**Hand-over after the visit: greenhouse rover**

The customer is a start-up that sells crop data to strawberry growers. It needs a small self-driving rover that films the fruit, logs temperature, humidity and CO2, sends live video by 5G, lights its way at dawn and carries a picking crate. An attendant walks with it.

They want 30 a year. The first six must be with growers in four months, and the fittings will change after that season.

**Aisles.** The rover may be 700 mm wide and 1.1 m high at most. It must turn round within a 1.4 m circle at the row's end. The floor is fabric over levelled soil, with concrete paths and ramps of 1 in 10.

**Work.** It carries 30 kg in a 400 × 300 mm crate at 1 m/s. It runs four hours on 24 V at a mean draw of 90 W. Loaded, it stops from full speed within 0.5 m on the level, and it holds on the ramp with the power off. One person must be able to push a dead one out of the row, even with a flat battery.

**Camera.** Their software is tied to one stereo camera: 90 × 25 × 25 mm, 1/4-20 thread in its foot, USB-C. It must look along the row from at least 850 mm up.

**Handling.** Under 30 kg empty, because two people lift it into a van. Everything inside must be reachable within five minutes with hand tools.

**Surroundings.** Up to 35 °C, damp air, drips and splashes, but no jet washing. Emergency stops to ISO 13850, on the machine and in the attendant's hand.

**Money.** €10,000 a unit to build, and no more than €5,000 for tooling in the first year.

We have our usual sheet-metal, machining, welding and assembly shops, with subcontractors for castings, mouldings, printed parts, extrusions, gears, heat treatment, finishing and circuit boards, and the normal catalogue suppliers.

**Design reasoning**

**What the ramp and the crate ask**

I estimate 26 kg empty, so 56 kg loaded. A 1 in 10 ramp takes 56 × 9.81 × 0.1 = 55 N, and rolling on fabric at 3% about 16 N. On 320 mm tyres that is 71 × 0.16 / 2 = 5.7 N m at each of two driven wheels. For bumps I take three times half the loaded weight on one drive wheel, 825 N.

**Turning at the row's end**

Car-type steering with a 470 mm wheelbase and 40° of lock swings the front corner at 935 mm, a circle of nearly 1.9 m. Four driven wheels would turn on the spot, but they scrub the fabric and double the dearest parts. I choose two driven wheels at the rear, steered by their speed difference, and two bought castors in front. The shell's corner then swings at √(200² + 545²) = 581 mm. The wheels stand outside a 400 mm shell, and the hubs end 620 mm apart.

There is no suspension. Four wheels on a stiff frame need some give, and the air in the tyres provides it.

**Putting the drive inside the wheel**

Two inboard catalogue motors with gearbox and brake, about 170 mm each, would fill 340 of the 396 mm inside the shell. They would also cut the frame where its rear members tie it. A direct-drive hub loses too: the 70 × 18 mm frameless motor gives 1.25 N m, so 5.7 N m needs a stack of about 82 mm, with copper and magnets to match.

One planetary stage solves it: sun 12 teeth, three planets of 45, ring 102, carrier fixed, ratio 8.5. Each wheel gets 1.25 × 8.5 × 0.96 = 10.2 N m rated, and 20 at the driver's current limit. At 60 rpm the tyre runs 1.0 m/s. At peak each sun tooth carries 2.5 N m / (3 × 4.8 mm) = 174 N, roughly 50 MPa on planets 11 mm wide. That is too much for plastic teeth, so they are hardened 42CrMo4.

The wheel turns on a 6003 and a 6001 bearing, 95 mm between centres. The bump puts 521 N on the first and 304 N on the second, and a sideways scrub of 140 N at the ground adds up to 236 N to either. Both carry over 2 kN. The axle does not turn. Its 8.5 mm bore brings out three phase leads, the Hall lead and the brake's pair. The bump acts 54 mm outside the axle plate: 44.6 N m, and the scrub adds 22 N m. On the threaded section of about 240 mm³ that gives 280 MPa, and the nut's clamp of about 17 kN on 110 mm² adds 155, against 500 or more for 42CrMo4. The scrub changes sides at every turn, so fatigue at the thread's root needs its own sum before release. Two flats in a 6 mm steel plate take the reaction torque.

**A wheel without an expensive tool**

The rim, five forked spokes and the inboard half of the hub are one sand casting in A356, heat-treated to T6 and then turned where the tyre, bearing and drum sit. At the tyre's limit of 3 bar I estimate 60 MPa in the rim. As cast, the alloy's 85 would be only 1.4 times that; T6 gives about 165, or 2.75 times. Milling it from solid would start with about 6.8 kg of bar a wheel. A die would use up the tooling money for 60 wheels a year.

**Keeping the castors on the floor**

At peak the motors try to lift the nose with 40 N m. With the centre of mass an estimated 185 mm ahead of the axle, the weight holds it down with 26 × 9.81 × 0.185 = 47 N m. The 4 kg battery, 412 mm ahead of the axle, gives 16 N m of that. Over the axle it would let the castors lift. A full-torque start would still use up the margin, so the controller ramps the speed at 1 m/s².

**A shell that lifts off a wired chassis**

The frame is 30 × 30 slotted profile, sawn and bracketed. A welded frame would be stiffer, but every changed fitting would need a new hole, and these fittings will change.

A moulded shell would pass radio waves, but a tool for a 600 mm hood breaks the tooling limit. I fold it from 2 mm 5052 and weld in the end walls. In 1.5 mm steel, the 0.95 m² of shell and floor would weigh about 6 kg more and pass 30 kg.

The crate needs ribs. A bare 300 mm strip of deck, simply supported, would sag 28 mm under 300 N. One 20 × 20 × 2 tube under the whole load sees 29.4 N m / 787 mm³ = 37 MPa. The shell stands on the rails by four welded lugs. One lug under the full 300 N, 15 mm from the wall, sees 47 MPa.

Switches, sockets, antennas, air sensor and fan sit on a rear panel that stays on the chassis. The rear wall is open downward, so it lifts past them.

**Camera height and a clear deck**

A telescopic mast would add a drive and a moving lead for a view that one height gives. A fixed 590 mm profile on the 385 mm deck puts the camera's centre at 967 mm. At the rear edge it leaves 568 mm of deck for the crate. A 100 N knock at its top gives 59 N m on about 1.9 cm³, 31 MPa against about 160 for 6063-T6. Two round LED lamps in the front wall light the way.

**Stopping, holding and pushing**

A spring-applied brake on each rotor gives 1.3 × 8.5 = 11 N m at the wheel; the ramp needs 4.4. The stop has two channels, each through the button and the attendant's radio stop. One cuts the drive rail and the brake coils, the other the drivers' enable inputs. The button stands in a box on the mast's left side, at 780 + 28 = 808 mm. On the rear panel no control wiring would leave with the shell, but the button would be 302 mm above the floor, and ISO 13850 asks 600. The price is one more plug, which opens both channels when it is undone.

A selector on the rear panel feeds both brake coils straight from the battery while a button below the emergency stop is held down, so a dead rover rolls. With the selector alone it would roll on unbraked when let go; with the button, the springs set the brakes. With a flat battery, 24 V on the charge socket feeds the coils instead, again only while the button is held down.

**Wiring and air**

Motor drivers and most power parts sit low on one plate, computer and radio on a rubber-mounted plate ahead of it. The camera's lead runs down the mast's rear slot to a sealed socket, and the emergency stop's down the left slot to another. The fan moves 28 m³/h at free flow, so 90 W warms the air by at least 10 K. It leaves through a 2 mm gap between floor and skirt.

**Order of building**

The frame comes first, then the hubs, whose axle nuts are tightened while the frame is open. Floor, castors, battery, electronics and rear panel follow. The shell, with lamps, mast, camera and emergency stop already on it, goes on last. For service, eight screws and two plugs at the rear panel, the camera's and the stop's, free it, and the lamps are unplugged once it is raised.

**Check against the brief**

- **Width and height:** met, 620 of 700 mm and 980 of 1100 mm.
- **Turning circle:** met, 1.16 of 1.4 m, or about 1.23 m while a castor still points forward. The scanner asked for below may stand at most 140 mm proud of the nose, which makes it 1.38 m; with so little to spare, that turn must be driven.
- **Camera height:** met, 967 mm against at least 850.
- **Video, air data and light:** router, air sensor and lamps are in the model; reception, readings and the lamps' reach at dawn are to be tested.
- **Crate, 30 kg:** met by the ribs and lugs at rest, 37 MPa in a rib and 47 in a lug against about 65 for welded 6063-T6. Bumps, and the 2 mm wall behind the lugs, must still be calculated. The deck is bare, so a loose anti-slip mat goes with each rover.
- **Speed and ramp:** met by the motors, 1.0 m/s, and 5.7 of 10 N m; grip as below.
- **Holding without power:** met for torque, 11 against 4.4 N m. The tyres' grip with the nose downhill and the crate far forward is to be tested.
- **Stopping:** to be tested. The brakes' 138 N on 56 kg would give 0.20 m, plus 0.03 m while they close, but with the crate far forward the drive tyres carry little over a third of the weight and slide first. The 0.5 m then asks 60 N of grip from the roughly 155 N that braking leaves on them, a friction of about 0.4, which wet fabric may not give. If it doesn't, here or on the ramp, a ledge on the deck must keep the crate back by the mast, which puts about two thirds of the weight on them.
- **Four hours:** met by calculation. 18 of the 20 Ah at 25.6 V is 461 Wh, or 5.1 hours at 90 W.
- **Mass:** 26 kg is an estimate, to be weighed with the scanner and the camera's housing fitted.
- **Pushing a dead rover:** to be tested. A flat one needs outside 24 V, so a charged pack travels with it, limited to the charger's 5 A because the flat battery draws on it too; whether the brakes lift meanwhile is part of the test. While the mast's button is held down it has no brake, so only on the level.
- **ISO 13850:** met in height, 808 mm where the standard asks at least 600; the radio stop covers the attendant. The stop circuit's performance level, at least c, has yet to be verified.
- **Heat and splashes:** missed at the camera, the rest to be tested. The camera and its plug stand bare. They need a splash-proof housing, whose window may cost depth accuracy and which must still shed the camera's 3.5 W at 35 °C.
- **Access in five minutes:** to be timed.
- **First six in four months:** to be shown. The wheel's pattern and core boxes are the only casting tools.
- **Cost and tooling:** not costed; parts and patterns must be priced before release. Folded sheet, sawn profile and sand-cast wheels serve both.

Other weak spots: the level camera sees no floor close to the nose, and there is no bumper, so the rover must run attended in a cleared row. A safety scanner low on the nose must trip both stop channels early enough that the rover stands before it reaches anyone; its price has to be worked in. The rim's 60 MPa at 3 bar is an estimate, and needs a pressure test.

The model that follows has neither the scanner, the camera's housing, the mat nor the charged pack yet, and I won't release it without them.

design.py (build123d, millimetres) builds the pieces and their assembly, and ends with product, the parts list, where each made piece names the folder of its shop programs. Its other words: bodies: what moves as one, the first standing still; joins: how the copies of a body hold; joints: a tree, each at 0 in the pose drawn; couples: gears, screws, belts and cables; rolls: how it runs on the floor; cables: drawn only; order: each copy with the way it comes from, and how far; show: about six seconds of the product at work; along: threaded on before the wire is fixed; carries: the load of its use; yearly: how many are made in a year; spec: the ratings, loads, sizes and flows of such a product; drives: what moves each axis; tools: tool points with their payload; tolerances: datums, sizes and fits that matter, by piece. Part 1 of 4:

FILE: design.py
"""Greenhouse rover: two geared hub motors, two castors, a sheet shell on a profile frame and a camera mast."""

import functools
import math

from build123d import *

# The origin lies on the floor under the middle of the drive axle; the eyes look along -y, and +x is the rover's left.

SIDES = (-1, 1)  # right, left
LEAD = 0.5  # lead-in chamfer
CLEAR = {3: 3.4, 4: 4.5, 5: 5.5, 6: 6.6, 8: 9}  # clearance holes
CLINCH_HOLE, STANDOFF_HOLE = {4: 5.4, 5: 6.4}, {3: 4.2}  # for clinch nuts and clinch standoffs
SHEET, BEND_R, SHEET_HOLE, SHELL_HOLE = 2, 2, 7, 8  # M6 screws pass sheet with room to adjust
EDGE_BREAK = 0.3  # brushed on the cut edges of shell and floor

# Shell; it lifts off with the mast on it, and leaves the rear panel and its wiring on the chassis
SHELL_W, SHELL_L, SHELL_H = 400, 600, 250
SKIRT_Z, REAR_Y = 135, 55
DECK_Z, FRONT_Y = SKIRT_Z + SHELL_H, REAR_Y - SHELL_L
INNER_W, CEILING = SHELL_W - 2 * SHEET, DECK_Z - SHEET
AXLE_SLOT = 54  # passes over a wheel's boss
LUG_Y, LUG_W, LUG_REACH, LUG_H, LUG_T = (-412, -70), 36, 40, 25, 4
DECK_RIB_Y, DECK_RIB, MAST_BEAM, TUBE_L = (-395, -245, -95), (20, 2), (30, 3), INNER_W - 2 * BEND_R  # square tubes under the deck, side and wall
SLEEVE_HOLE, SLEEVE_PLAY, SLEEVE_BEVEL = 20, 0.2, 2.5  # for the crush sleeves in the mast beam
HATCH_W, HATCH_TOP, HATCH_R = 290, 326, 8  # opening in the rear wall, open downward
PANEL_W, PANEL_TOP, PANEL_LIP, PANEL_FOOT, PANEL_FOOT_X = 352, 341, 10, 29, 150
PANEL_SCREW_X, PANEL_SCREW_Z = 166, (200, 320)
PANEL_GAP, PANEL_SPACER_D, PANEL_GASKET, GASKET_W = 4, 16, 6, 10  # four spacers bear the screws' clamp and stop the foam at 33% squeeze
PANEL_Y = REAR_Y - SHEET - PANEL_GAP
WASHER = (6.4, 12, 1.6)  # ISO 7089 M6

# Frame of slot 8 profile, 30 x 30
BAR, SLOT_W, SLOT_LIP, SLOT_ROOM, SLOT_DEEP, SLOT_FLOOR = 30, 8.2, 2.1, 16.5, 9, 9
BAR_CORE, BAR_VOID, BAR_VOID_PITCH, BAR_R = 6.8, 4.2, 23.2, 2
HALF = BAR / 2
FRAME_Z, RAIL_X = 160, 168
FRAME_LOW, FRAME_TOP = FRAME_Z - HALF, FRAME_Z + HALF
BEAM_Y, MID_Y, CROSS_Y = PANEL_Y - HALF, -39, -440  # rear beam, middle and front cross members
RAIL_L, CROSS_L, BEAM_L = 512, 2 * RAIL_X - BAR, 2 * RAIL_X + BAR
RAIL_END = MID_Y + HALF
BRACKET, BRACKET_W, BRACKET_T, BRACKET_RIB, BRACKET_HOLE = 30, 28, 4.5, 3, 18

# Mast and camera
MAST_L, MAST_Y, MAST_CAP = 590, REAR_Y - SHEET - HALF, 3
CORE_TAP, MAST_SCREW_HOLE = 20, 10  # M8 in a profile's core, and its hole in the deck
COVER_Z, COVER_L, COVER_T, COVER_BARB = 435, 335, 0.8, 0.4  # strip over the camera's lead
CAMERA_W, CAMERA_H, CAMERA_D, CAMERA_Z, CAMERA_GAP, CAMERA_FOOT = 90, 25, 25, 967, 5, 7
CAMERA_Y = MAST_Y - HALF - CAMERA_GAP - CAMERA_D / 2
CAMERA_LENSES, CAMERA_PROJECTOR = ((-35, 9), (17, 9), (34, 7)), (-14, 18, 13)  # place and size of the round windows and of the oval one
SHELF_W, SHELF_REACH, SHELF_DROP, SHELF_SCREW, SHELF_R = 28, 28, 40, 30, 5
STOP_BOX, STOP_BOX_Z, STOP_AT, HOLD_AT = (68, 120, 55), 780, 28, -32  # on the mast's left face: the emergency stop, and below it the brake button
STOP_LUG, STOP_LUG_T, STOP_LUG_HOLE, STOP_GLAND, STOP_COVER_L = (22, 152), 4, 68, (18, 22, 14), 200  # the gland's place and length

# Eyes; z runs forward from the face of the front wall. They are lamps
EYE_X, EYE_Z, EYE_D, EYE_PROUD, EYE_DISH, LENS_D = 112, 240, 65, 6, 54, 38
EYE_GASKET_T, EYE_GASKET, EYE_THREAD, EYE_BACK = 1.5, 1.25, 50, -24  # gasket free and squeezed; M50 x 1.5
LENS_SEAT, LENS_RIM_D, LENS_RIM, LENS_RISE = -1, 42.6, 2.5, 5.5
EYE_BORE, REFLECTOR_THREAD, REFLECTOR_FROM, REFLECTOR_BACK, REFLECTOR_THROAT = 43, 44, -12, -27, 24  # M44 x 1
EYE_BOARD_D, EYE_BOARD_PITCH, BOARD_T = 42, 32, 1.6

# Castors
CASTOR_X, CASTOR_Y, CASTOR_H, CASTOR_TRAIL = 157, -501, 125, 32
CASTOR_D, CASTOR_W, CASTOR_PLATE, CASTOR_PLATE_T, CASTOR_PITCH = 100, 32, 66, 2.5, 50  # a socket has 10 of room round each stud
FORK_W, FORK_GAP, FORK_TOP, FORK_HOOD, FORK_ARCH, CASTOR_AXLE = 50, 38, 121, 58, 95, 8

# Drive wheels; z runs outward along the axle from the tyre's middle
TRACK, TYRE_D, TYRE_W = 486, 320, 55
TREAD_PITCHES, TREAD_DEEP, TREAD_GROOVE, TREAD_SLANT = 40, 2, 2.4, 20  # the tread's pattern
TREAD_RING_AT, TREAD_RING, WALL_RIB_D, WALL_RIB, WALL_RIB_SINK = 8, 1.6, 248, 2, 1.4  # two grooves round the crown, and a rib on each wall
AXLE_Z = TYRE_D / 2
BEAD_D, RIM_INSIDE = 203, 28  # ETRTO 203 rim
RIM_D, RIM_W, RIDGE_D = 224, 38, 175  # flanges low enough to lever the beads over, and thick enough to cast
WELL_D, WELL_FLOOR, WELL_MOUTH = 186, 12, 19  # both beads drop into the well while the tyre is fitted
FLANGE_ROOT, HEEL_R = 4, 1.5  # a flange's thickness at the bead seat, and the fillets there and in the well
VALVE_HOLE, VALVE_D, VALVE_FOOT, VALVE_ANGLE = 8.5, 7.6, RIDGE_D / 2 - 1, -18
SPOKES, SPOKE_T, SPOKE_ROOT, SPOKE_TIP, SPOKE_LEG, SPOKE_FORK, SPOKE_DRAFT = 5, 12, 15, 34, 7, 66, 4
RIB_START = 90
HUB_D, HUB_BACK, HUB_FACE, HUB_FLOOR, BOSS_D, BOSS_FACE = 105, -34, 7, -26, 48, -45
DRUM_D, DRUM_BORE, DRUM_END, RIB_R, RIB_BLEND = 96, 84, 54, 4, 4.2
CAP_END, CAP_END_D, CAP_LUG, CAP_SPOT, DISC_D, DISC_T = 67, 82, 3, 8, 36, 1.5

# Inside the hub
PILOT_D, PILOT_L, PILOT_PLAY, GROOVE_D, GROOVE_W, O_RING = 89, 5, 0.06, 86.6, 2, (86, 1.5)
MAIN_BEARING, CAP_BEARING, SMALL_BEARING, TAIL_BEARING = (17, 35, 10), (12, 28, 8), (8, 22, 7), (8, 19, 6)  # 6003, 6001, 608, 698
MAIN_AT, CAP_BEARING_AT, SHAFT_SEAL = -40, 56, (22, 30, 4)
BEARING_PRESS, SLIP = 0.012, 0.03  # turning outer rings lie in M7 seats, each between two stops; shafts in reamed holes
BEARING_PLAY = 0.01  # the other rings slide on, by hand: journals are g6, and the motor housing's seats H7
MAIN_CLIP, SMALL_CLIP = (37, 1.6, 1.5, 3.4, 5.4), (23, 1.1, 1, 2.5, 4.2)  # DIN 472: groove diameter and width, thickness, back, lug
AXLE_PLATE_T, AXLE_PLATE_H, AXLE_PLATE_BOSS, AXLE_PLATE_SCREWS = 6, 28, 22, (-62, -92)
PLATE_FACE = RAIL_X + HALF + AXLE_PLATE_T - TRACK / 2
AXLE_END, AXLE_THREAD, AXLE_FLATS, AXLE_BORE, AXLE_NECK = PLATE_FACE - 27, 16, 14, 8.5, PLATE_FACE + 4  # M16 x 1.5; its nut takes 55 N m
AXLE_MOUTH, SEALANT_L = 3.5, 15  # the chamfer that the leads bend over, and the silicone that holds them
PHASE_D, HALL_D, BRAKE_LEAD_D, LEAD_LANE = 1.8, 2, 1.8, 2.6
PHASE_LANES, HALL_LANE, BRAKE_LANE = (75, 135, 195), 5, 290  # where each lead lies in the axle's bore
FLANGE_BACK, FLANGE_T, FLANGE_STEP_D, FLANGE_DISH_D, FLANGE_PILOT = -25, 4, 69, 43, 3
CHANNEL_R, CHANNEL_W, CHANNEL_ARC, CHANNEL_ANGLES = 25.5, 12, 42, (0, 120)  # they pass the leads under the brake
BRAKE_D, BRAKE_L, BRAKE_BORE, BRAKE_COIL, BRAKE_PCD, BRAKE_SEAT, BRAKE_PLAY = 56, 14.5, 22, 9.3, 50, -16.5, 0.1
BRAKE_DISC_D, BRAKE_DISC_AT, BRAKE_DISC_T, BRAKE_SQUARE, BRAKE_HUB_L, BRAKE_LEAD_ANGLE = 42, 11.1, 1.9, 15, 8, -18
HOUSING_D, HOUSING_START, HOUSING_FLOOR, HOUSING_FACE, HOUSING_PCD, HOUSING_SCREWS = 82, -18, 29, 36, 76, 6
STATOR_D, STATOR_BORE, STACK_L, STACK_END, WINDING_L, WINDING_ROOM = 70, 51, 18, 23, 5, 68
STATOR_SLOTS, POLES, AIR_GAP, ROTOR_BORE, MAGNET_OVER, BOND = 18, 20, 0.6, 40, 2, 0.05
SPINDLE_D, SPINDLE_END, FRONT_AT, TAIL_AT = 28, 10, 26, 10
ROTOR_START, ROTOR_WEB, ROTOR_CUP, ROTOR_LIP_D, COLLAR_D = -1, 9, 33, 44, 11.4
KEY_W, KEY_L, KEY_SINK, SHAFT_END = 2, 16, 1.2, -16
MODULE, SUN_TEETH, PLANET_TEETH, SHIFT, BACKLASH, PLANETS = 0.8, 12, 45, 0.3, 0.06, 3
RING_TEETH = SUN_TEETH + 2 * PLANET_TEETH
PLANET_ORBIT = MODULE * (SUN_TEETH + PLANET_TEETH) / 2
GEAR_AT, GEAR_W, PLANET_W = 37, 12, 11  # the planets end 1 short of the cap's pilot
RING_SEAT, RING_PRESS, RING_KNURL = 88.4, 0.09, 0.25  # over its seat: the ring as turned, and the crests of its straight knurl
PLANET_BEARING_AT, PLANET_WEB_BORE, PIN_PRESS = 38.5, 18.5, 0.03
CARRIER_D, CARRIER_AT, CARRIER_T, POST_D, POST_ORBIT, STUB_SHOULDER = 76, 50, 5, 11, 31, (16, 0.5)
CAP_ROOM_D, CAP_ROOM_END, CAP_BOSS_D = 80, 60.5, 38

# Floor, trays and what they carry
PAN_GAP, PAN_LIP, AXLE_COVER_LIP, PAN_SEAM = 2, 30, 49, MID_Y - 10  # the fan's air leaves down the gap between these lips and the skirt
PAN_W, PAN_FRONT, PAN_REAR, PAN_Z = INNER_W - 2 * PAN_GAP, FRONT_Y + SHEET + PAN_GAP, REAR_Y - SHEET - PAN_GAP, FRAME_LOW - SHEET
PAN_SCREW_Y, AXLE_COVER_SCREW_X, AXLE_COVER_SLOT = (-160, -375), 110, 24
PAD_T, PAD_X, PAD_Y = 8, (102, 192), (-536, -426)
CASTOR_SPACER, CASTOR_STUD = PAN_Z - PAD_T - CASTOR_H, 30
BATTERY, BATTERY_Y = (195, 130, 145), LUG_Y[0]
BATTERY_PAD, PAD_SQUEEZE, PAD_BORDER = 8, 2.6, 12  # the strap presses it into a frame of foam
TRAY_W, TRAY_LIP, STRAP_W, STRAP_FOOT, STRAP_SCREW = 138, 22, 40, 122, 113
TRAY_TOP = FRAME_TOP + SHEET
BATTERY_Z = TRAY_TOP + BATTERY_PAD - PAD_SQUEEZE
POWER_PLATE_Y, POWER_EAR, POWER_SCREW_X = (-136, -9), 32, 125
MOUNT_D, MOUNT_H, MOUNT_Y = 20, 15, (-317, -159)
SHELF_TOP = FRAME_TOP + MOUNT_H + SHEET
FAN, FAN_H, FAN_PITCH, FAN_BORE, FILTER_H, GUARD_WIRE = 60, 15, 50, 57, 7, 1.6
CONTROLLER, CONTROLLER_PITCH, CONTROLLER_AT, STANDOFF = (76, 124), (66, 114), (24, -213), 8
CLIP_X, CLIP_Y, CLIP_D, CLIP_T, CLIP_REACH = 152, (-200, -275), 12, 1.2, 12
EAR = 2  # flanges of the bought units


def polar(radius, angle):
    return radius * math.cos(math.radians(angle)), radius * math.sin(math.radians(angle))


def circle_of(radius, count, start=0):
    return [polar(radius, start + k * 360 / count) for k in range(count)]


def grid(dx, dy, x=0, y=0):
    """The four corners of a hole pattern."""
    return [(x + i * dx / 2, y + j * dy / 2) for i in SIDES for j in SIDES]


def outline(points, plane=Plane.XY):
    """A closed sketch; a corner's third number is its chamfer, a fourth is its radius."""
    with BuildSketch(plane) as sketch:
        Polygon(*[p[:2] for p in points], align=None)
        for p in (p for p in points if len(p) > 2):
            corner = sketch.vertices().sort_by_distance((*p[:2], 0))[0]
            chamfer(corner, p[2]) if len(p) == 3 else fillet(corner, p[3])
    return sketch.sketch


def half_section(points):
    """The (radius, z) outline of a turned piece."""
    return outline(points, Plane.XZ)


def folded(points, plane):
    """The section of folded sheet: points follow its outer face, with the metal on their left."""
    ways = [(Vector(b) - Vector(a)).normalized() for a, b in zip(points, points[1:])]
    lefts = [Vector(-w.Y, w.X) for w in ways]
    shifts = [lefts[0], *(a + b for a, b in zip(lefts, lefts[1:])), lefts[-1]]
    turns = [0, *(a.cross(b).Z for a, b in zip(ways, ways[1:])), 0]
    inner = [(p[0] + SHEET * s.X, p[1] + SHEET * s.Y) for p, s in zip(points, shifts)]
    bent = lambda line, way: [(*p, 0, BEND_R + SHEET * (t * way > 0)) if t else p for p, t in zip(line, turns)]
    return outline(bent(points, 1) + bent(inner, -1)[::-1], plane)


def cut_edges(sheet):
    """Both edges of a sheet's outline, all round."""
    rim = sheet.faces().filter_by(lambda face: 2 * face.area / face.outer_wire().length < SHEET)
    return rim.edges().filter_by(lambda edge: not edge.is_closed and abs(edge.length - SHEET) > 0.01)


def unwelded(edge):
    """An edge of an end wall that lies in no seam with the hood."""
    return abs(edge.center().X) < INNER_W / 2 - BEND_R and edge.center().Y < CEILING - BEND_R


UP = (Align.CENTER, Align.CENTER, Align.MIN)
DOWN = (Align.CENTER, Align.CENTER, Align.MAX)
RIBS = circle_of(DRUM_D / 2, SPOKES, RIB_START)


# ---------------------------------------------------------------- shell

MAST_HOLES = [(s * (HALF + BRACKET_HOLE), MAST_Y) for s in SIDES]
EYES = [(s * EYE_X, EYE_Z) for s in SIDES]
PANEL_HOLES = [(s * PANEL_SCREW_X, z) for s in SIDES for z in PANEL_SCREW_Z]
HOOD_SECTION = [(SHELL_W / 2, SKIRT_Z), (SHELL_W / 2, DECK_Z), (-SHELL_W / 2, DECK_Z), (-SHELL_W / 2, SKIRT_Z)]


def make_shell_hood():
    """Deck and both sides in one fold."""
    with BuildPart() as hood:
        extrude(folded(HOOD_SECTION, Plane.XZ.offset(-REAR_Y)), SHELL_L, dir=(0, -1, 0))
        with BuildSketch(Plane.YZ):
            SlotCenterPoint((0, SKIRT_Z), (0, AXLE_Z), AXLE_SLOT)
        extrude(amount=SHELL_W, both=True, mode=Mode.SUBTRACT)
        outside = lambda at: abs(at.X) > INNER_W / 2 or at.Z > CEILING
        chamfer(cut_edges(hood).filter_by(lambda edge: FRONT_Y + SHEET < edge.center().Y < REAR_Y - SHEET or outside(edge.center())), EDGE_BREAK)  # the seams are ground flush
        with Locations(*[(x, y, DECK_Z) for x, y in MAST_HOLES]):
            Hole(SHELL_HOLE / 2, SHEET)
        with Locations((0, MAST_Y, DECK_Z)):
            Hole(MAST_SCREW_HOLE / 2, SHEET)
    return hood.part


def end_wall():
    return outline([(-INNER_W / 2, SKIRT_Z), (INNER_W / 2, SKIRT_Z), (INNER_W / 2, CEILING, 0, BEND_R), (-INNER_W / 2, CEILING, 0, BEND_R)])


def arch(grown, foot):
    """The rear wall's opening, grown by so much, from the height foot upward."""
    half, top, radius = HATCH_W / 2 + grown, HATCH_TOP + grown, HATCH_R + grown
    return outline([(-half, foot), (half, foot), (half, top, 0, radius), (-half, top, 0, radius)])


def make_front_wall():
    with BuildPart() as wall:
        extrude(end_wall(), SHEET)
        chamfer(cut_edges(wall).filter_by(unwelded), EDGE_BREAK)
        with Locations(*EYES):
            Hole(EYE_THREAD / 2 + 0.25)
    return wall.part


def make_rear_wall():
    with BuildPart() as wall:
        extrude(end_wall(), SHEET)
        extrude(arch(0, SKIRT_Z), SHEET, mode=Mode.SUBTRACT)
        chamfer(cut_edges(wall).filter_by(unwelded), EDGE_BREAK)
        with Locations(*PANEL_HOLES):
            Hole(CLEAR[6] / 2)
    return wall.part


def make_panel_gasket():
    """Stuck inside the rear wall, round its opening."""
    with BuildPart() as gasket:
        extrude(arch(GASKET_W + 1, FRAME_LOW + 1), PANEL_GASKET)
        extrude(arch(1, SKIRT_Z), PANEL_GASKET, mode=Mode.SUBTRACT)
    return gasket.part


def square_tube(side, wall):
    """It lies along x, and hangs from z = 0."""
    with BuildPart() as tube:
        with BuildSketch(Plane.YZ):
            with Locations((0, -side / 2)):
                Rectangle(side, side)
                Rectangle(side - 2 * wall, side - 2 * wall, mode=Mode.SUBTRACT)
        extrude(amount=TUBE_L / 2, both=True)
    return tube.part


def make_deck_rib():
    """Stitch-welded under the deck."""
    return square_tube(*DECK_RIB)


MAST_BEAM_HOLES = [(0, CLEAR[8]), *[(x, CLEAR[6]) for x, y in MAST_HOLES]]


def make_mast_beam():
    """Stitch-welded into the corner of deck and rear wall; the mast's three screws pass through it, each in a sleeve."""
    side, wall = MAST_BEAM
    with BuildPart() as beam:
        add(square_tube(side, wall))
        for x, d in MAST_BEAM_HOLES:
            with Locations((x, 0)):
                Hole(d / 2, wall)
            with Locations((x, 0, wall - side)):
                Hole(SLEEVE_HOLE / 2, wall)
    return beam.part


MAST_SLEEVE = (CLEAR[8], SLEEVE_HOLE - SLEEVE_PLAY, MAST_BEAM[0] - MAST_BEAM[1])


def make_mast_sleeve():
    """It seats under the beam's top wall and bears a screw's clamp; its bevelled end is welded into the lower wall and dressed flush."""
    return sleeve(*MAST_SLEEVE, SLEEVE_BEVEL)


LUG_HOLE = INNER_W / 2 - RAIL_X


def make_shell_lug():
    """A length of angle; the origin is where its foot meets the wall, and the foot reaches along +x."""
    with BuildPart() as lug:
        extrude(outline([(0, 0), (LUG_REACH, 0), (LUG_REACH, LUG_T), (LUG_T, LUG_T), (LUG_T, LUG_H), (0, LUG_H)], Plane.XZ), LUG_W / 2, both=True)
        with Locations((LUG_HOLE, 0)):
            Hole(CLINCH_HOLE[5] / 2)
    return lug.part


# ---------------------------------------------------------------- profile, mast and camera

def bar_section():
    """Slot 8 profile of the 30 series."""
    lip, floor = HALF - SLOT_LIP, HALF - SLOT_DEEP
    flank = floor + (SLOT_ROOM - SLOT_FLOOR) / 2
    side = [(SLOT_W / 2, HALF + 1), (SLOT_W / 2, lip), (SLOT_ROOM / 2, lip), (SLOT_ROOM / 2, flank), (SLOT_FLOOR / 2, floor)]
    with BuildSketch() as section:
        RectangleRounded(BAR, BAR, BAR_R)
        with PolarLocations(0, 4):
            Polygon(*side[::-1], *[(-x, y) for x, y in side], align=None, mode=Mode.SUBTRACT)
        Circle(BAR_CORE / 2, mode=Mode.SUBTRACT)
        with GridLocations(BAR_VOID_PITCH, BAR_VOID_PITCH, 2, 2):
            Circle(BAR_VOID / 2, mode=Mode.SUBTRACT)
    return section.sketch


def make_mast():
    """Its core is tapped at the foot, and drawn down on the mast beam."""
    with BuildPart() as mast:
        extrude(bar_section(), MAST_L)
        Cylinder(8 / 2, CORE_TAP, align=UP, mode=Mode.SUBTRACT)
    return mast.part


def make_slot_cover(length=COVER_L):
    """Snaps under the lips of a slot; x runs out of the profile's face."""
    leg, barb = SLOT_W / 2 - 0.05, -SLOT_LIP - 0.05
    side = [(0, leg - COVER_T), (barb - 1.5, leg - COVER_T), (barb - 1.5, leg - 0.25), (barb, SLOT_W / 2 + COVER_BARB), (barb, leg), (0, leg), (0, leg + 1), (COVER_T, leg + 1)]
    with BuildPart() as cover:
        extrude(outline(both_sides(side)), length, dir=(0, 0, 1))
    return cover.part


def make_mast_cap():
    with BuildPart() as cap:
        with BuildSketch():
            RectangleRounded(BAR, BAR, BAR_R)
        extrude(amount=MAST_CAP)
        chamfer(cap.edges().group_by(Axis.Z)[-1], 0.8)
        Cylinder(BAR_CORE / 2 + 0.2, 9, align=DOWN)  # squeezed into the profile's core
    return cap.part


def make_corner_bracket():
    """Die-cast gusset; its legs lie along +x and +z."""
    with BuildPart() as bracket:
        extrude(outline([(0, 0), (BRACKET, 0), (BRACKET, BRACKET_RIB), (BRACKET_RIB, BRACKET), (0, BRACKET)], Plane.XZ), BRACKET_W / 2, both=True)
        with Locations((BRACKET_T, 0, BRACKET_T)):
            Box(BRACKET, BRACKET_W - 2 * BRACKET_RIB, BRACKET, align=(Align.MIN, Align.CENTER, Align.MIN), mode=Mode.SUBTRACT)
        with Locations((BRACKET_HOLE, 0, 0), Location((0, 0, BRACKET_HOLE), (0, 90, 0))):
            Cylinder(CLEAR[6] / 2, BRACKET_T, align=UP, mode=Mode.SUBTRACT)
    return bracket.part


SHELF_HOLE, SHELF_SECTION = CAMERA_GAP + CAMERA_D / 2, [(0, -SHELF_DROP), (0, 0), (-SHELF_REACH, 0)]


def make_camera_bracket():
    """The origin is where its top meets the mast's face."""
    with BuildPart() as bracket:
        extrude(folded(SHELF_SECTION, Plane.YZ), SHELF_W / 2, both=True)
        fillet(bracket.edges().filter_by(Axis.Z).group_by(Axis.Y)[0] + bracket.edges().filter_by(Axis.Y).group_by(Axis.Z)[0], SHELF_R)
        with Locations((0, -SHELF_HOLE, 0), Location((0, 0, -SHELF_SCREW), (-90, 0, 0))):
            Hole(SHEET_HOLE / 2, SHEET)
    return bracket.part


def make_camera():
    """Stereo depth camera; it stands on its 1/4-20 foot and looks along -y."""
    middle = Plane.XZ.shift_origin((0, 0, CAMERA_H / 2))
    with BuildPart() as camera:
        with BuildSketch(middle):
            SlotOverall(CAMERA_W, CAMERA_H)
        extrude(amount=CAMERA_D / 2, both=True)
        fillet(camera.edges().group_by(Axis.Y)[-1], 5)
        fillet(camera.edges().group_by(Axis.Y)[0], 1.5)
        with BuildSketch(middle.offset(CAMERA_D / 2)):
            SlotOverall(CAMERA_W - 6, CAMERA_H - 6)
        extrude(amount=-1.5, mode=Mode.SUBTRACT)
        Cylinder(6.35 / 2, CAMERA_FOOT, align=UP, mode=Mode.SUBTRACT)
        with Locations((-CAMERA_W / 2, 2, CAMERA_H / 2)):
            Box(14, 8.4, 2.6, mode=Mode.SUBTRACT)  # USB-C socket
    return camera.part


CAMERA_FRONT = Plane.XZ.shift_origin((0, 0, CAMERA_H / 2)).offset(CAMERA_D / 2)


def camera_windows():
    with BuildSketch() as windows:
        for x, d in CAMERA_LENSES:
            with Locations((x, 0)):
                Circle(d / 2)
        with Locations((CAMERA_PROJECTOR[0], 0)):
            SlotOverall(*CAMERA_PROJECTOR[1:])
    return windows.sketch


def make_camera_face():
    with BuildPart() as face:
        with BuildSketch(CAMERA_FRONT):
            SlotOverall(CAMERA_W - 6, CAMERA_H - 6)
            add(camera_windows(), mode=Mode.SUBTRACT)
        extrude(amount=-1.5)
    return face.part


def make_camera_lenses():
    """Each lens lies sunk in its barrel."""
    with BuildPart() as lenses:
        with BuildSketch(CAMERA_FRONT.offset(-1.5)):
            add(camera_windows())
        extrude(amount=1.2)
        with BuildSketch(CAMERA_FRONT):
            for x, d in CAMERA_LENSES:
                with Locations((x, 0)):
                    Circle(d / 4)
        extrude(amount=-0.8, mode=Mode.SUBTRACT)
    return lenses.part


PLUG_L, PLUG_W, PLUG_T, PLUG_SEAM = 60, 12, 11, 28


def make_camera_plug():
    """Angled USB-C plug; the origin is the socket's mouth."""
    with BuildPart() as plug:
        with Locations((-PLUG_T / 2 - 1, 0, 6)):
            Box(PLUG_T, PLUG_W, PLUG_L, align=DOWN)
        fillet(plug.edges(), 2)
        with BuildSketch(Plane.XY.offset(6 - PLUG_SEAM)):  # the seam between its head and its grip
            with Locations((-PLUG_T / 2 - 1, 0)):
                Rectangle(PLUG_T, PLUG_W)
                RectangleRounded(PLUG_T - 1, PLUG_W - 1, 1.5, mode=Mode.SUBTRACT)
        extrude(amount=-0.6, mode=Mode.SUBTRACT)
        with Locations((2, 0, 0)):
            Box(8, 8.4, 2.64)
    return plug.part


# ---------------------------------------------------------------- eyes

EYE_RING_D, EYE_RING_DEEP = LENS_D + 3.4, 1.2
BEZEL_OUTSIDE = [(EYE_DISH / 2, EYE_PROUD), (EYE_D / 2, EYE_PROUD, 0, 3.5), (EYE_D / 2, EYE_GASKET), (EYE_THREAD / 2, EYE_GASKET), (EYE_THREAD / 2, EYE_BACK, 1)]
BEZEL_INSIDE = [(REFLECTOR_THREAD / 2, EYE_BACK), (REFLECTOR_THREAD / 2, REFLECTOR_FROM), (EYE_BORE / 2, REFLECTOR_FROM), (EYE_BORE / 2, LENS_SEAT),
                (EYE_RING_D / 2, LENS_SEAT), (EYE_RING_D / 2, LENS_SEAT + EYE_RING_DEEP), (LENS_D / 2, LENS_SEAT + EYE_RING_DEEP), (LENS_D / 2, 2.5), (EYE_DISH / 2 - 1, EYE_PROUD - 1.5)]


def make_eye_bezel():
    with BuildPart() as bezel:
        revolve(half_section(BEZEL_OUTSIDE + BEZEL_INSIDE), Axis.Z)
    return bezel.part


LENS_BASE, LENS_BACK, LENS_NECK = LENS_D / 2 - 0.2, LENS_SEAT - LENS_RIM, LENS_SEAT + 2
LENS_TOP = LENS_SEAT + LENS_RISE
LENS_R = (LENS_BASE ** 2 + (LENS_TOP - LENS_NECK) ** 2) / (2 * (LENS_TOP - LENS_NECK))


def make_eye_lens():
    with BuildPart() as lens:
        with BuildSketch(Plane.XZ):
            with BuildLine():
                Polyline((0, LENS_TOP), (0, LENS_BACK), (LENS_RIM_D / 2, LENS_BACK), (LENS_RIM_D / 2, LENS_SEAT), (LENS_BASE, LENS_SEAT), (LENS_BASE, LENS_NECK))
                RadiusArc((0, LENS_TOP), (LENS_BASE, LENS_NECK), LENS_R)
            make_face()
        revolve(axis=Axis.Z)
    return lens.part


REFLECTOR_NECK = REFLECTOR_FROM - 3
REFLECTOR_OUTSIDE = [(LENS_RIM_D / 2 - 0.1, LENS_BACK, LEAD), (LENS_RIM_D / 2 - 0.1, REFLECTOR_NECK), (REFLECTOR_THREAD / 2, REFLECTOR_NECK - 0.8), (REFLECTOR_THREAD / 2, REFLECTOR_BACK, LEAD)]
REFLECTOR_INSIDE = [(REFLECTOR_THROAT / 2, REFLECTOR_BACK), (REFLECTOR_THROAT / 2, REFLECTOR_FROM - 2), (LENS_D / 2 - 3, LENS_BACK - 4), (LENS_D / 2 - 1, LENS_BACK)]
EYE_BOARD_HOLES, REFLECTOR_TAP = circle_of(EYE_BOARD_PITCH / 2, 2), (7.5, 9.5)  # thread and hole depth


def make_eye_reflector():
    """Screws into the bezel, clamps the lens and carries the LED board."""
    with BuildPart() as reflector:
        revolve(half_section(REFLECTOR_OUTSIDE + REFLECTOR_INSIDE), Axis.Z)
        with Locations(*[(x, y, REFLECTOR_BACK) for x, y in EYE_BOARD_HOLES]):
            Cylinder(3 / 2, REFLECTOR_TAP[0], align=UP, mode=Mode.SUBTRACT)
            Cylinder(2.5 / 2, REFLECTOR_TAP[1], align=UP, mode=Mode.SUBTRACT)
    return reflector.part


def make_eye_gasket():
    with BuildPart() as gasket:
        Cylinder(EYE_D / 2 - 0.5, EYE_GASKET_T, align=UP)
        Hole(EYE_THREAD / 2 + 0.25)
    return gasket.part


# ---------------------------------------------------------------- castors

CASTOR_HOLES = grid(CASTOR_PITCH, CASTOR_PITCH)
CASTOR_AXIS = Location((0, CASTOR_TRAIL, CASTOR_D / 2), (0, 90, 0))
KINGPIN, KINGPIN_END = 12, 109


def make_castor_plate():
    with BuildPart() as plate:
        with BuildSketch(Plane.XY.offset(CASTOR_H)):
            RectangleRounded(CASTOR_PLATE, CASTOR_PLATE, 5)
            with Locations(*CASTOR_HOLES):
                Circle(CLEAR[6] / 2, mode=Mode.SUBTRACT)
        extrude(amount=-CASTOR_PLATE_T)
        under = CASTOR_H - CASTOR_PLATE_T
        revolve(half_section([(0, under), (21, under), (21, FORK_TOP + 0.1), (KINGPIN / 2, FORK_TOP + 0.1), (KINGPIN / 2, KINGPIN_END), (10, KINGPIN_END),
                              (10, KINGPIN_END - 3), (0, KINGPIN_END - 3)]), Axis.Z)  # race and riveted kingpin
    return plate.part


def make_castor_fork():
    """Moulded fork with a hood over the trailing half of the wheel."""
    hub, nose = Vector(CASTOR_TRAIL, CASTOR_D / 2), -FORK_W / 2
    hood_end = hub + Vector(polar(FORK_HOOD, 22))
    with BuildPart() as fork:
        with BuildSketch(Plane.YZ):
            with Locations(hub):
                Circle(FORK_HOOD)
        extrude(amount=FORK_W / 2 - 1, both=True)
        fillet(fork.edges().filter_by(GeomType.CIRCLE), 9)
        with Locations((0, 0, FORK_TOP)):
            Cylinder(FORK_W / 2, FORK_TOP - CASTOR_D / 2, align=DOWN)
        side = [(nose - 1, FORK_TOP), (nose - 1, FORK_ARCH), (nose + 12, FORK_ARCH - 8, 0, 40), (hub.X - 10, hub.Y - 20, 0, 11), (hub.X + 18, hub.Y - 4, 0, 10),
                (hood_end.X + 4, hood_end.Y + 2), (hood_end.X + 4, FORK_TOP)]
        extrude(outline(side, Plane.YZ), FORK_W, both=True, mode=Mode.INTERSECT)
        with BuildPart(mode=Mode.SUBTRACT) as room:
            with Locations(CASTOR_AXIS):
                Cylinder(CASTOR_D / 2 + 4, FORK_GAP)
            fillet(room.edges().filter_by(GeomType.CIRCLE), 9)
        with BuildSketch(Plane.XZ):
            with Locations((0, FORK_ARCH - 40)):
                SlotOverall(80, FORK_GAP - 0.4, rotation=90)
        extrude(amount=FORK_W, mode=Mode.SUBTRACT)
        Cylinder(KINGPIN / 2 + 0.1, FORK_TOP, align=UP, mode=Mode.SUBTRACT)
        Cylinder(10.5, KINGPIN_END + 0.1, align=UP, mode=Mode.SUBTRACT)
        with Locations(CASTOR_AXIS):
            Cylinder(CASTOR_AXLE / 2, FORK_W)
            with Locations((0, 0, FORK_W / 2 - 1), (0, 0, 1 - FORK_W / 2)):
                Cylinder(8, 4)  # rivet heads
    return fork.part


def make_castor_wheel():
    # rubber tread, core and bearings are one solid
    r, w, bore, hub = CASTOR_D / 2, CASTOR_W / 2, CASTOR_AXLE / 2 + 0.05, FORK_GAP / 2 - 0.3
    side = [(bore, hub), (11, hub), (14, w + 0.5), (r - 16, w - 0.5), (r - 15, w - 2.5), (r - 13.5, w - 2.5), (r - 13, w), (r, w, 0, 10)]  # hub, thread guard, tread
    with BuildPart() as wheel:
        revolve(half_section(side + [(p[0], -p[1], *p[2:]) for p in side[::-1]]), Axis.Z)
    return wheel.part


# ---------------------------------------------------------------- wheel and tyre

def both_sides(points):
    return points + [(p[0], -p[1], *p[2:]) for p in points[::-1]]


def tyre_section(inset):
    """The casing's outline, less inset: round crown, shoulders and bulging walls."""
    crown, wide = TYRE_D / 2 - inset, TYRE_W / 2 - inset
    foot, neck = BEAD_D / 2 + max(inset - TYRE_WALL, 0), RIM_INSIDE / 2 - inset
    with BuildSketch(Plane.XZ) as section:
        with BuildLine():
            shoulder, rim = (crown - 9 + inset / 3, wide - 6 + inset / 3), (RIM_D / 2 + 0.6 + inset / 2, RIM_W / 2 + 1.5 - inset)
            ThreePointArc(shoulder, (crown, 0), (shoulder[0], -shoulder[1]))
            for s in SIDES:
                ThreePointArc((shoulder[0], s * shoulder[1]), (crown - 25 + inset, s * wide), (rim[0], s * rim[1]))
                Line((rim[0], s * rim[1]), (rim[0], s * neck))
                FilletPolyline((rim[0], s * neck), (foot, s * neck), (foot, 0), radius=HEEL_R)
        make_face()
    return section.sketch


TYRE_WALL, TUBE_WALL = 4, 1.2


@functools.cache
def make_tyre():
    floor = TYRE_D / 2 - TREAD_DEEP
    with BuildPart() as groove:  # one slanted groove of the chevron tread, from the crown over the shoulder
        band = [(floor, 2), (floor - 2, 12), (floor - 8, 22), (floor - 14, 30), (floor + 6, 30), (floor + 6, 2)]
        extrude(outline(band, Plane.XZ.rotated((TREAD_SLANT, 0, 0))), TREAD_GROOVE / 2, both=True)
    with BuildPart() as tyre:
        revolve(tyre_section(0), Axis.Z)
        revolve(tyre_section(TYRE_WALL), Axis.Z, mode=Mode.SUBTRACT)
        Cylinder(BEAD_D / 2 + 3, RIM_INSIDE - 2 * TYRE_WALL, mode=Mode.SUBTRACT)  # open between the beads
        with Locations(*[(0, 0, s * (TYRE_W / 2 - WALL_RIB_SINK)) for s in SIDES]):
            Torus(WALL_RIB_D / 2, WALL_RIB / 2)
        for s in SIDES:
            with BuildSketch(Plane.XZ):
                with Locations((floor - 1, s * TREAD_RING_AT)):
                    Rectangle(2 * TREAD_DEEP, TREAD_RING, align=(Align.MIN, Align.CENTER))
            revolve(axis=Axis.Z, mode=Mode.SUBTRACT)
        for half, start in ((groove.part, 3), (groove.part.mirror(Plane.XY), 3 + 180 / TREAD_PITCHES)):
            with PolarLocations(0, TREAD_PITCHES, start):
                add(half, mode=Mode.SUBTRACT)
    return tyre.part


def make_inner_tube():
    with BuildPart() as tube:
        revolve(tyre_section(TYRE_WALL + 0.05), Axis.Z)
        revolve(tyre_section(TYRE_WALL + TUBE_WALL), Axis.Z, mode=Mode.SUBTRACT)
        with BuildSketch(Plane.YZ.offset(BEAD_D / 2 + 1)):  # the valve's rubber foot
            Circle(VALVE_D / 2)
        extrude(amount=VALVE_FOOT - BEAD_D / 2 - 1)
    return tube.part


def make_valve():
    """Bent car valve."""
    # stem and cap are one solid
    with BuildPart() as valve:
        with BuildLine(Plane.XZ) as stem:
            FilletPolyline((VALVE_FOOT, 0), (RIDGE_D / 2 - 6, 0), (RIDGE_D / 2 - 14, 19), radius=7)
        with BuildSketch(Plane.YZ.offset(VALVE_FOOT)):
            Circle(VALVE_D / 2)
        sweep(path=stem.line)
        with Locations(Plane(stem.line @ 1, z_dir=stem.line % 1)):
            Cylinder(VALVE_D / 2 + 0.8, 8, align=DOWN)
    return valve.part


RIM_SHOULDER = (BEAD_D / 2 - 4, RIM_INSIDE / 2 + FLANGE_ROOT)
RIM_FACE = [RIM_SHOULDER, (RIM_D / 2 - 7.5, RIM_SHOULDER[1]), (RIM_D / 2 - 6, RIM_W / 2), (RIM_D / 2, RIM_W / 2, 0, 1.5)]
RIM_BED = [(RIM_D / 2, RIM_INSIDE / 2, 0, 1), (BEAD_D / 2, RIM_INSIDE / 2, 0, HEEL_R), (BEAD_D / 2, WELL_MOUTH / 2), (WELL_D / 2, WELL_FLOOR / 2, 0, HEEL_R)]
RIM_UNDER = [(RIDGE_D / 2 + 0.5, SPOKE_T / 2 - 1), (RIDGE_D / 2 + 1.5, 9, 0, 3), (BEAD_D / 2 - 5, 12.5, 0, 4)]
MAIN_END, MAIN_SEAT = MAIN_AT + MAIN_BEARING[2], MAIN_BEARING[1] - BEARING_PRESS
HUB_INSIDE = [(PILOT_D / 2, HUB_FACE, 0.8), (PILOT_D / 2, HUB_FACE - PILOT_L - 0.5), (DRUM_BORE / 2, HUB_FACE - PILOT_L - 0.5), (DRUM_BORE / 2, HUB_FLOOR, 0, 1), (MAIN_SEAT / 2, HUB_FLOOR, LEAD),
              (MAIN_SEAT / 2, MAIN_AT), (SHAFT_SEAL[1] / 2, MAIN_AT), (SHAFT_SEAL[1] / 2, BOSS_FACE)]
HUB_OUTSIDE = [(BOSS_D / 2, BOSS_FACE, 1), (BOSS_D / 2, HUB_BACK, 0, 3)]
HUB_WAIST = [(HUB_D / 2 + 1.6, HUB_BACK), (HUB_D / 2 + 2.4, 0), (HUB_D / 2 + 2.1, HUB_FACE)]  # as cast, with draft


def spoke_windows():
    """The openings between and within the five forked spokes."""
    inner, outer = HUB_D / 2 + 4, RIDGE_D / 2
    with BuildSketch() as windows:
        Circle(outer)
        Circle(inner, mode=Mode.SUBTRACT)
        edge = [(inner - 8, SPOKE_ROOT / 2), (SPOKE_FORK - 3, SPOKE_ROOT / 2), (outer + 2, SPOKE_TIP / 2)]
        with PolarLocations(0, SPOKES, RIB_START):
            Polygon(*[(x, -y) for x, y in edge], *edge[::-1], align=None, mode=Mode.SUBTRACT)
        with PolarLocations(0, SPOKES, RIB_START):
            Polygon((SPOKE_FORK - 3, 0), (outer - 0.6, SPOKE_LEG - SPOKE_TIP / 2), (outer - 0.6, SPOKE_TIP / 2 - SPOKE_LEG), align=None)
        fillet(windows.vertices(), 2.6)
    return windows.sketch


@functools.cache
def spoke_web():
    with BuildPart() as web:
        Cylinder(RIDGE_D / 2 + 3, SPOKE_T / 2, align=UP)
        Cylinder(HUB_D / 2 - 2, SPOKE_T, mode=Mode.SUBTRACT)
        for window in spoke_windows().faces():
            extrude(window, SPOKE_T / 2 + 1, dir=(0, 0, 1), taper=-SPOKE_DRAFT, mode=Mode.SUBTRACT)
        mirror(about=Plane.XY)
    return web.part


def make_wheel():
    """Rim, spokes and the inboard half of the hub shell in one casting, heat-treated to T6; its tyre takes 3 bar at most."""
    with BuildPart() as wheel:
        revolve(half_section(both_sides(RIM_UNDER + RIM_FACE + RIM_BED)), Axis.Z)
        revolve(half_section(HUB_INSIDE + HUB_OUTSIDE + HUB_WAIST), Axis.Z)
        add(spoke_web())
        with Locations((0, 0, MAIN_END)):
            Cylinder(MAIN_CLIP[0] / 2, MAIN_CLIP[1], align=UP, mode=Mode.SUBTRACT)
        with Locations(*RIBS):
            Cylinder(CLEAR[4] / 2, 2 * RIM_W, mode=Mode.SUBTRACT)
        with Locations(Rot(0, 0, VALVE_ANGLE) * Location((RIDGE_D / 2, 0, 0), (0, 90, 0))):
            Cylinder(VALVE_HOLE / 2, 24, mode=Mode.SUBTRACT)
    return wheel.part


# ---------------------------------------------------------------- drum and cap

def ribbed_outline():
    with BuildSketch() as plan:
        Circle(DRUM_D / 2)
        with Locations(*RIBS):
            Circle(RIB_R)
        fillet([v for v in plan.vertices() if abs(Vector(v).length - DRUM_D / 2) < 0.01 and min((Vector(v) - Vector(p)).length for p in RIBS) < RIB_R + 0.01], RIB_BLEND)
    return plan.sketch


RIBBED_D = DRUM_D + 2 * RIB_R
PILOT_R = (PILOT_D - PILOT_PLAY) / 2
DRUM_START, CAP_START, GROOVE_IN = HUB_FACE - PILOT_L, DRUM_END - PILOT_L, 1.4
DRUM_INSIDE = [(PILOT_D / 2, DRUM_END, 0.8), (PILOT_D / 2, CAP_START), (RING_SEAT / 2, CAP_START - 0.5), (RING_SEAT / 2, GEAR_AT), (DRUM_BORE / 2, GEAR_AT), (DRUM_BORE / 2, DRUM_START)]
DRUM_PILOT = [(PILOT_R, DRUM_START, LEAD), (PILOT_R, HUB_FACE)]
DRUM_TAPS = ((4, 3.3, HUB_FACE, 11, 14), (3, 2.5, DRUM_END, -9, -11.5))  # thread, core, face, thread depth, hole depth


def make_drum():
    with BuildPart() as drum:
        revolve(half_section(DRUM_INSIDE + DRUM_PILOT + [(RIBBED_D / 2 + 1, HUB_FACE), (RIBBED_D / 2 + 1, DRUM_END)]), Axis.Z)
        extrude(ribbed_outline(), DRUM_END, mode=Mode.INTERSECT)
        with BuildSketch(Plane.XY.offset(DRUM_START + GROOVE_IN)):
            Circle(PILOT_D / 2)
            Circle(GROOVE_D / 2, mode=Mode.SUBTRACT)
        extrude(amount=GROOVE_W, mode=Mode.SUBTRACT)
        for thread, core, face, threaded, drilled in DRUM_TAPS:
            for d, depth in ((thread, threaded), (core, drilled)):
                with Locations(*[(x, y, face + depth / 2) for x, y in RIBS]):
                    Cylinder(d / 2, abs(depth), mode=Mode.SUBTRACT)
    return drum.part


CAP_SEAT, CAP_BORE, CAP_THROAT, STUB_END = DRUM_END + CAP_LUG, CAP_BEARING[1] - BEARING_PRESS, CAP_BEARING[1] - 3, CAP_BEARING_AT + CAP_BEARING[2]
CAP_OUTSIDE = [(PILOT_R, CAP_START, LEAD), (PILOT_R, DRUM_END), (RIBBED_D / 2 + 1, DRUM_END), (RIBBED_D / 2 + 1, CAP_SEAT), (DRUM_D / 2 - 0.6, CAP_SEAT), (CAP_END_D / 2 + 1, CAP_END, 0, 3)]
CAP_RECESS = [(DISC_D / 2 + 0.1, CAP_END), (DISC_D / 2 + 0.1, CAP_END - DISC_T), (CAP_THROAT / 2, CAP_END - DISC_T)]
CAP_INSIDE = [(CAP_THROAT / 2, STUB_END), (CAP_BORE / 2, STUB_END), (CAP_BORE / 2, CAP_BEARING_AT, LEAD), (CAP_ROOM_D / 2, CAP_BEARING_AT), (CAP_ROOM_D / 2, CAP_START)]


def make_cap():
    with BuildPart() as cap:
        revolve(half_section(CAP_OUTSIDE + CAP_RECESS + CAP_INSIDE), Axis.Z)
        extrude(ribbed_outline(), CAP_END, mode=Mode.INTERSECT)
        with BuildSketch(Plane.XY.offset(CAP_START + GROOVE_IN)):
            Circle(PILOT_D / 2)
            Circle(GROOVE_D / 2, mode=Mode.SUBTRACT)
        extrude(amount=GROOVE_W, mode=Mode.SUBTRACT)
        with BuildSketch(Plane.XY.offset(CAP_BEARING_AT)):  # room for the heads of the carrier's screws
            Circle(CAP_ROOM_D / 2 - 2)
            Circle(CAP_BOSS_D / 2, mode=Mode.SUBTRACT)
        extrude(amount=CAP_ROOM_END - CAP_BEARING_AT, mode=Mode.SUBTRACT)
        with Locations(*[(x, y, CAP_SEAT) for x, y in RIBS]):
            Cylinder(CAP_SPOT / 2 + 0.2, CAP_END - CAP_SEAT, align=UP, mode=Mode.SUBTRACT)
            Hole(CLEAR[3] / 2, CAP_LUG)
    return cap.part


def make_cap_disc():
    with BuildPart() as disc:
        Cylinder(DISC_D / 2, DISC_T, align=UP)
    return disc.part


# ---------------------------------------------------------------- motor core

FLANGE_FRONT, FLANGE_SEAT = FLANGE_BACK + FLANGE_T, HOUSING_START - FLANGE_T
HOUSING_BORE = STATOR_D + BOND
HOUSING_HOLES = circle_of(HOUSING_PCD / 2, HOUSING_SCREWS, 30)
PINS, POSTS = circle_of(PLANET_ORBIT, PLANETS), circle_of(POST_ORBIT, PLANETS, 180 / PLANETS)
AXLE_JOURNAL, STUB_JOURNAL, SMALL_JOURNAL = (size[0] - BEARING_PLAY for size in (MAIN_BEARING, CAP_BEARING, SMALL_BEARING))
FLANGE_TOP, BRAKE_HOLES = HOUSING_START + FLANGE_PILOT, circle_of(BRAKE_PCD / 2, 3, 60)
AXLE_OUTSIDE = [(AXLE_THREAD / 2, AXLE_END, 1), (AXLE_THREAD / 2, AXLE_NECK), (AXLE_JOURNAL / 2, AXLE_NECK + 1.5), (AXLE_JOURNAL / 2, MAIN_END), (SHAFT_SEAL[0] / 2, MAIN_END),
                (SHAFT_SEAL[0] / 2, FLANGE_BACK, 0, 2), (FLANGE_STEP_D / 2, FLANGE_BACK, LEAD), (FLANGE_STEP_D / 2, FLANGE_SEAT), (HOUSING_D / 2, FLANGE_SEAT)]
AXLE_PILOT = [(HOUSING_D / 2, HOUSING_START), (STATOR_D / 2, HOUSING_START), (STATOR_D / 2, FLANGE_TOP, LEAD)]
AXLE_DISH = [((BRAKE_D + BRAKE_PLAY) / 2, FLANGE_TOP, 0.3), ((BRAKE_D + BRAKE_PLAY) / 2, BRAKE_SEAT), (FLANGE_DISH_D / 2, BRAKE_SEAT), (FLANGE_DISH_D / 2, FLANGE_FRONT, 0, 1)]

def make_axle():
    """Hollow and fixed; its flange closes the motor housing and carries the brake."""
    with BuildPart() as axle:
        revolve(half_section(AXLE_OUTSIDE + AXLE_PILOT + AXLE_DISH + [(AXLE_BORE / 2, FLANGE_FRONT, AXLE_MOUTH), (AXLE_BORE / 2, AXLE_END, LEAD)]), Axis.Z)
        with Locations(*[(0, s * (AXLE_FLATS / 2 + 2), AXLE_END) for s in SIDES]):
            Box(AXLE_THREAD, 4, PLATE_FACE + 1 - AXLE_END, align=UP, mode=Mode.SUBTRACT)
        with Locations(*[(x, y, HOUSING_START) for x, y in HOUSING_HOLES]):
            Hole(CLEAR[3] / 2, FLANGE_T)
        with BuildSketch(Plane.XY.offset(FLANGE_FRONT)):
            for angle in CHANNEL_ANGLES:
                SlotArc(CenterArc((0, 0), CHANNEL_R, angle - CHANNEL_ARC / 2, CHANNEL_ARC, mode=Mode.PRIVATE), CHANNEL_W)
        extrude(amount=FLANGE_TOP - FLANGE_FRONT, mode=Mode.SUBTRACT)
        with Locations(*[(x, y, BRAKE_SEAT) for x, y in BRAKE_HOLES]):
            Hole(3 / 2, BRAKE_SEAT - FLANGE_BACK)
    return axle.part


BRAKE_HUB_AT, BRAKE_TERMINAL = ROTOR_START - BRAKE_HUB_L, BRAKE_SEAT + BRAKE_COIL / 2


def make_brake_body():
    """Coil, springs, armature and end plate, drawn released."""
    bore, room, low, high = BRAKE_BORE / 2, BRAKE_DISC_D / 2 + 0.5, BRAKE_DISC_AT - BRAKE_PLAY, BRAKE_DISC_AT + BRAKE_DISC_T + BRAKE_PLAY
    section = [(bore, 0), (BRAKE_D / 2, 0, LEAD), (BRAKE_D / 2, BRAKE_L), (bore, BRAKE_L), (bore, high), (room, high), (room, low), (bore, low)]
    with BuildPart() as body:
        revolve(half_section([(r, BRAKE_SEAT + z, *rest) for r, z, *rest in section]), Axis.Z)
        with Locations(*[(x, y, BRAKE_SEAT + BRAKE_COIL) for x, y in BRAKE_HOLES]):
            Cylinder(3.4, BRAKE_L, align=UP, mode=Mode.SUBTRACT)
            Hole(CLEAR[3] / 2, BRAKE_COIL)
        with Locations(Rot(0, 0, BRAKE_LEAD_ANGLE) * Pos(BRAKE_D / 2 + 1.5, 0, BRAKE_TERMINAL)):
            Box(4, 4, BRAKE_COIL / 2, align=UP)
    return body.part


def make_brake_disc():
    with BuildPart() as disc:
        with BuildSketch(Plane.XY.offset(BRAKE_SEAT + BRAKE_DISC_AT)):
            Circle(BRAKE_DISC_D / 2)
            RectangleRounded(BRAKE_SQUARE + BRAKE_PLAY, BRAKE_SQUARE + BRAKE_PLAY, 2, mode=Mode.SUBTRACT)
        extrude(amount=BRAKE_DISC_T)
    return disc.part


def make_brake_hub():
    """Steel square that the disc slides on; it shares the rotor's key, and is the seat of the rotor's nut."""
    with BuildPart() as hub:
        with BuildSketch(Plane.XY.offset(BRAKE_HUB_AT)):
            RectangleRounded(BRAKE_SQUARE, BRAKE_SQUARE, 2)
        extrude(amount=BRAKE_HUB_L)
        chamfer(hub.edges().group_by(Axis.Z)[0], LEAD)
        with Locations((0, 0, ROTOR_START)):
            Hole(ROTOR_SEAT / 2)
            Box(KEYWAY_TO, KEY_W, BRAKE_HUB_L, align=(Align.MIN, Align.CENTER, Align.MAX), mode=Mode.SUBTRACT)
    return hub.part


def make_lead_seal():
    """Silicone, filled into the axle's end while the leads are drawn taut: it seals the bore and keeps them off the rotor."""
    with BuildPart() as seal:
        with BuildSketch(Plane.XY.offset(AXLE_END)):
            Circle((AXLE_BORE - BOND) / 2)
            for angle, d in (*[(angle, PHASE_D) for angle in PHASE_LANES], (HALL_LANE, HALL_D), (BRAKE_LANE, BRAKE_LEAD_D)):
                with Locations(polar(LEAD_LANE, angle)):
                    Circle(d / 2 + 0.05, mode=Mode.SUBTRACT)
        extrude(amount=SEALANT_L)
    return seal.part


AXLE_SPACER, AXLE_SPACER_EDGE = (MAIN_BEARING[0] + 0.05, SHAFT_SEAL[0], MAIN_AT - PLATE_FACE), 0.8
ROTOR_SPACER, ROTOR_SPACER_EDGE = (SMALL_BEARING[0] + 0.1, COLLAR_D, FRONT_AT - TAIL_AT - TAIL_BEARING[2]), 0.3


def sleeve(bore, outside, length, edge):
    with BuildPart() as ring:
        revolve(half_section([(bore / 2, 0), (outside / 2, 0), (outside / 2, length, edge), (bore / 2, length, 0.3)]), Axis.Z)
    return ring.part


def make_axle_spacer():
    """The lip seal runs on it."""
    return sleeve(*AXLE_SPACER, AXLE_SPACER_EDGE)


def make_rotor_spacer():
    return sleeve(*ROTOR_SPACER, ROTOR_SPACER_EDGE)


FRONT_END = FRONT_AT + SMALL_BEARING[2]
FRONT_SEAT, TAIL_SEAT = SMALL_BEARING[1] + BEARING_PLAY, TAIL_BEARING[1] + BEARING_PLAY
HOUSING_SEATS = [(FRONT_SEAT / 2, HOUSING_FACE, LEAD), (FRONT_SEAT / 2, FRONT_AT), (TAIL_SEAT / 2, FRONT_AT, 0.3), (TAIL_SEAT / 2, SPINDLE_END)]
HOUSING_ROOM = [(SPINDLE_D / 2, SPINDLE_END), (SPINDLE_D / 2, HOUSING_FLOOR), (WINDING_ROOM / 2, HOUSING_FLOOR), (WINDING_ROOM / 2, STACK_END), (HOUSING_BORE / 2, STACK_END), (HOUSING_BORE / 2, HOUSING_START, 0.3)]
HOUSING_OUTSIDE = [(HOUSING_D / 2, HOUSING_START), (HOUSING_D / 2, HOUSING_FACE, 1.5)]
HOUSING_TAP = (7, 9.5)  # thread and hole depth


def make_motor_housing():
    """Holds the stator, both rotor bearings and the planet pins."""
    with BuildPart() as housing:
        revolve(half_section(HOUSING_SEATS + HOUSING_ROOM + HOUSING_OUTSIDE), Axis.Z)
        with Locations((0, 0, FRONT_END)):
            Cylinder(SMALL_CLIP[0] / 2, SMALL_CLIP[1], align=UP, mode=Mode.SUBTRACT)
        with Locations(*[(x, y, HOUSING_START) for x, y in HOUSING_HOLES]):
            Cylinder(3 / 2, HOUSING_TAP[0], align=UP, mode=Mode.SUBTRACT)
            Cylinder(2.5 / 2, HOUSING_TAP[1], align=UP, mode=Mode.SUBTRACT)
        for places, d in ((PINS, SMALL_BEARING[0]), (POSTS, 4)):
            with Locations(*[(x, y, HOUSING_FACE) for x, y in places]):
                Hole(d / 2, HOUSING_FACE - HOUSING_FLOOR)
    return housing.part


STACK_START = STACK_END - STACK_L
ROTOR_END = STACK_END + MAGNET_OVER
ROTOR_OUTSIDE = [((ROTOR_BORE - BOND) / 2, ROTOR_START, LEAD), ((ROTOR_BORE - BOND) / 2, ROTOR_END), (ROTOR_LIP_D / 2, ROTOR_END), (ROTOR_LIP_D / 2, ROTOR_END + 2)]
ROTOR_INSIDE = [(ROTOR_CUP / 2, ROTOR_END + 2), (ROTOR_CUP / 2, ROTOR_WEB, 0, 1)]
ROTOR_SEAT = SMALL_BEARING[0]
KEYWAY_TO = SMALL_BEARING[0] / 2 + 1


def make_rotor_hub():
    """Steel: it bears the key and the nut's clamp."""
    with BuildPart() as hub:
        revolve(half_section(ROTOR_OUTSIDE + ROTOR_INSIDE + [(ROTOR_SEAT / 2, ROTOR_WEB, 0.3), (ROTOR_SEAT / 2, ROTOR_START)]), Axis.Z)
        with Locations((0, 0, ROTOR_START)):
            Box(KEYWAY_TO, KEY_W, ROTOR_WEB - ROTOR_START, align=(Align.MIN, Align.CENTER, Align.MIN), mode=Mode.SUBTRACT)
    return hub.part


PRESSURE_ANGLE = math.radians(20)


def gear_radii(teeth, shift, addendum=1, dedendum=1.25):
    return MODULE * (teeth / 2 + shift - dedendum), MODULE * (teeth / 2 + shift + addendum)


def involute_teeth(teeth, shift, root, tip, thinner):
    """For each tooth its two flanks, as points from root to tip and back; the first tooth points along +x."""
    pitch = MODULE * teeth / 2
    base = pitch * math.cos(PRESSURE_ANGLE)
    involute = lambda angle: math.tan(angle) - angle
    thick = MODULE * (math.pi / 2 + 2 * shift * math.tan(PRESSURE_ANGLE)) - thinner
    half = lambda r: math.degrees(thick / (2 * pitch) + involute(PRESSURE_ANGLE) - involute(math.acos(min(base / r, 1))))
    foot = max(root, base)
    radii = [root] * (foot > root + 0.2) + [foot if foot > root + 0.2 else root, (foot + tip) / 2, tip]
    return [[polar(r, k * 360 / teeth + s * half(r)) for r in radii[::-s]] for k in range(teeth) for s in SIDES]


def gear_outline(*sizes):
    flanks = involute_teeth(*sizes)
    with BuildSketch() as teeth:
        with BuildLine():
            edges = []
            for k, (flank, after) in enumerate(zip(flanks, flanks[1:] + flanks[:1])):
                curve, stem = (flank[:3], flank[2:]) if k % 2 else (flank[-3:], flank[:-2])
                edges += [Edge.make_three_point_arc(*curve), Edge.make_line(flank[-1], after[0])] + [Edge.make_line(*stem) for _ in stem[1:]]
            add(edges)
        make_face()
    return teeth.sketch


SUN_RADII, PLANET_RADII, RING_RADII = gear_radii(SUN_TEETH, SHIFT), gear_radii(PLANET_TEETH, -SHIFT), gear_radii(RING_TEETH, -SHIFT, 1.25, 1)
RING_GAPS = (RING_TEETH, -SHIFT, *RING_RADII, -BACKLASH)
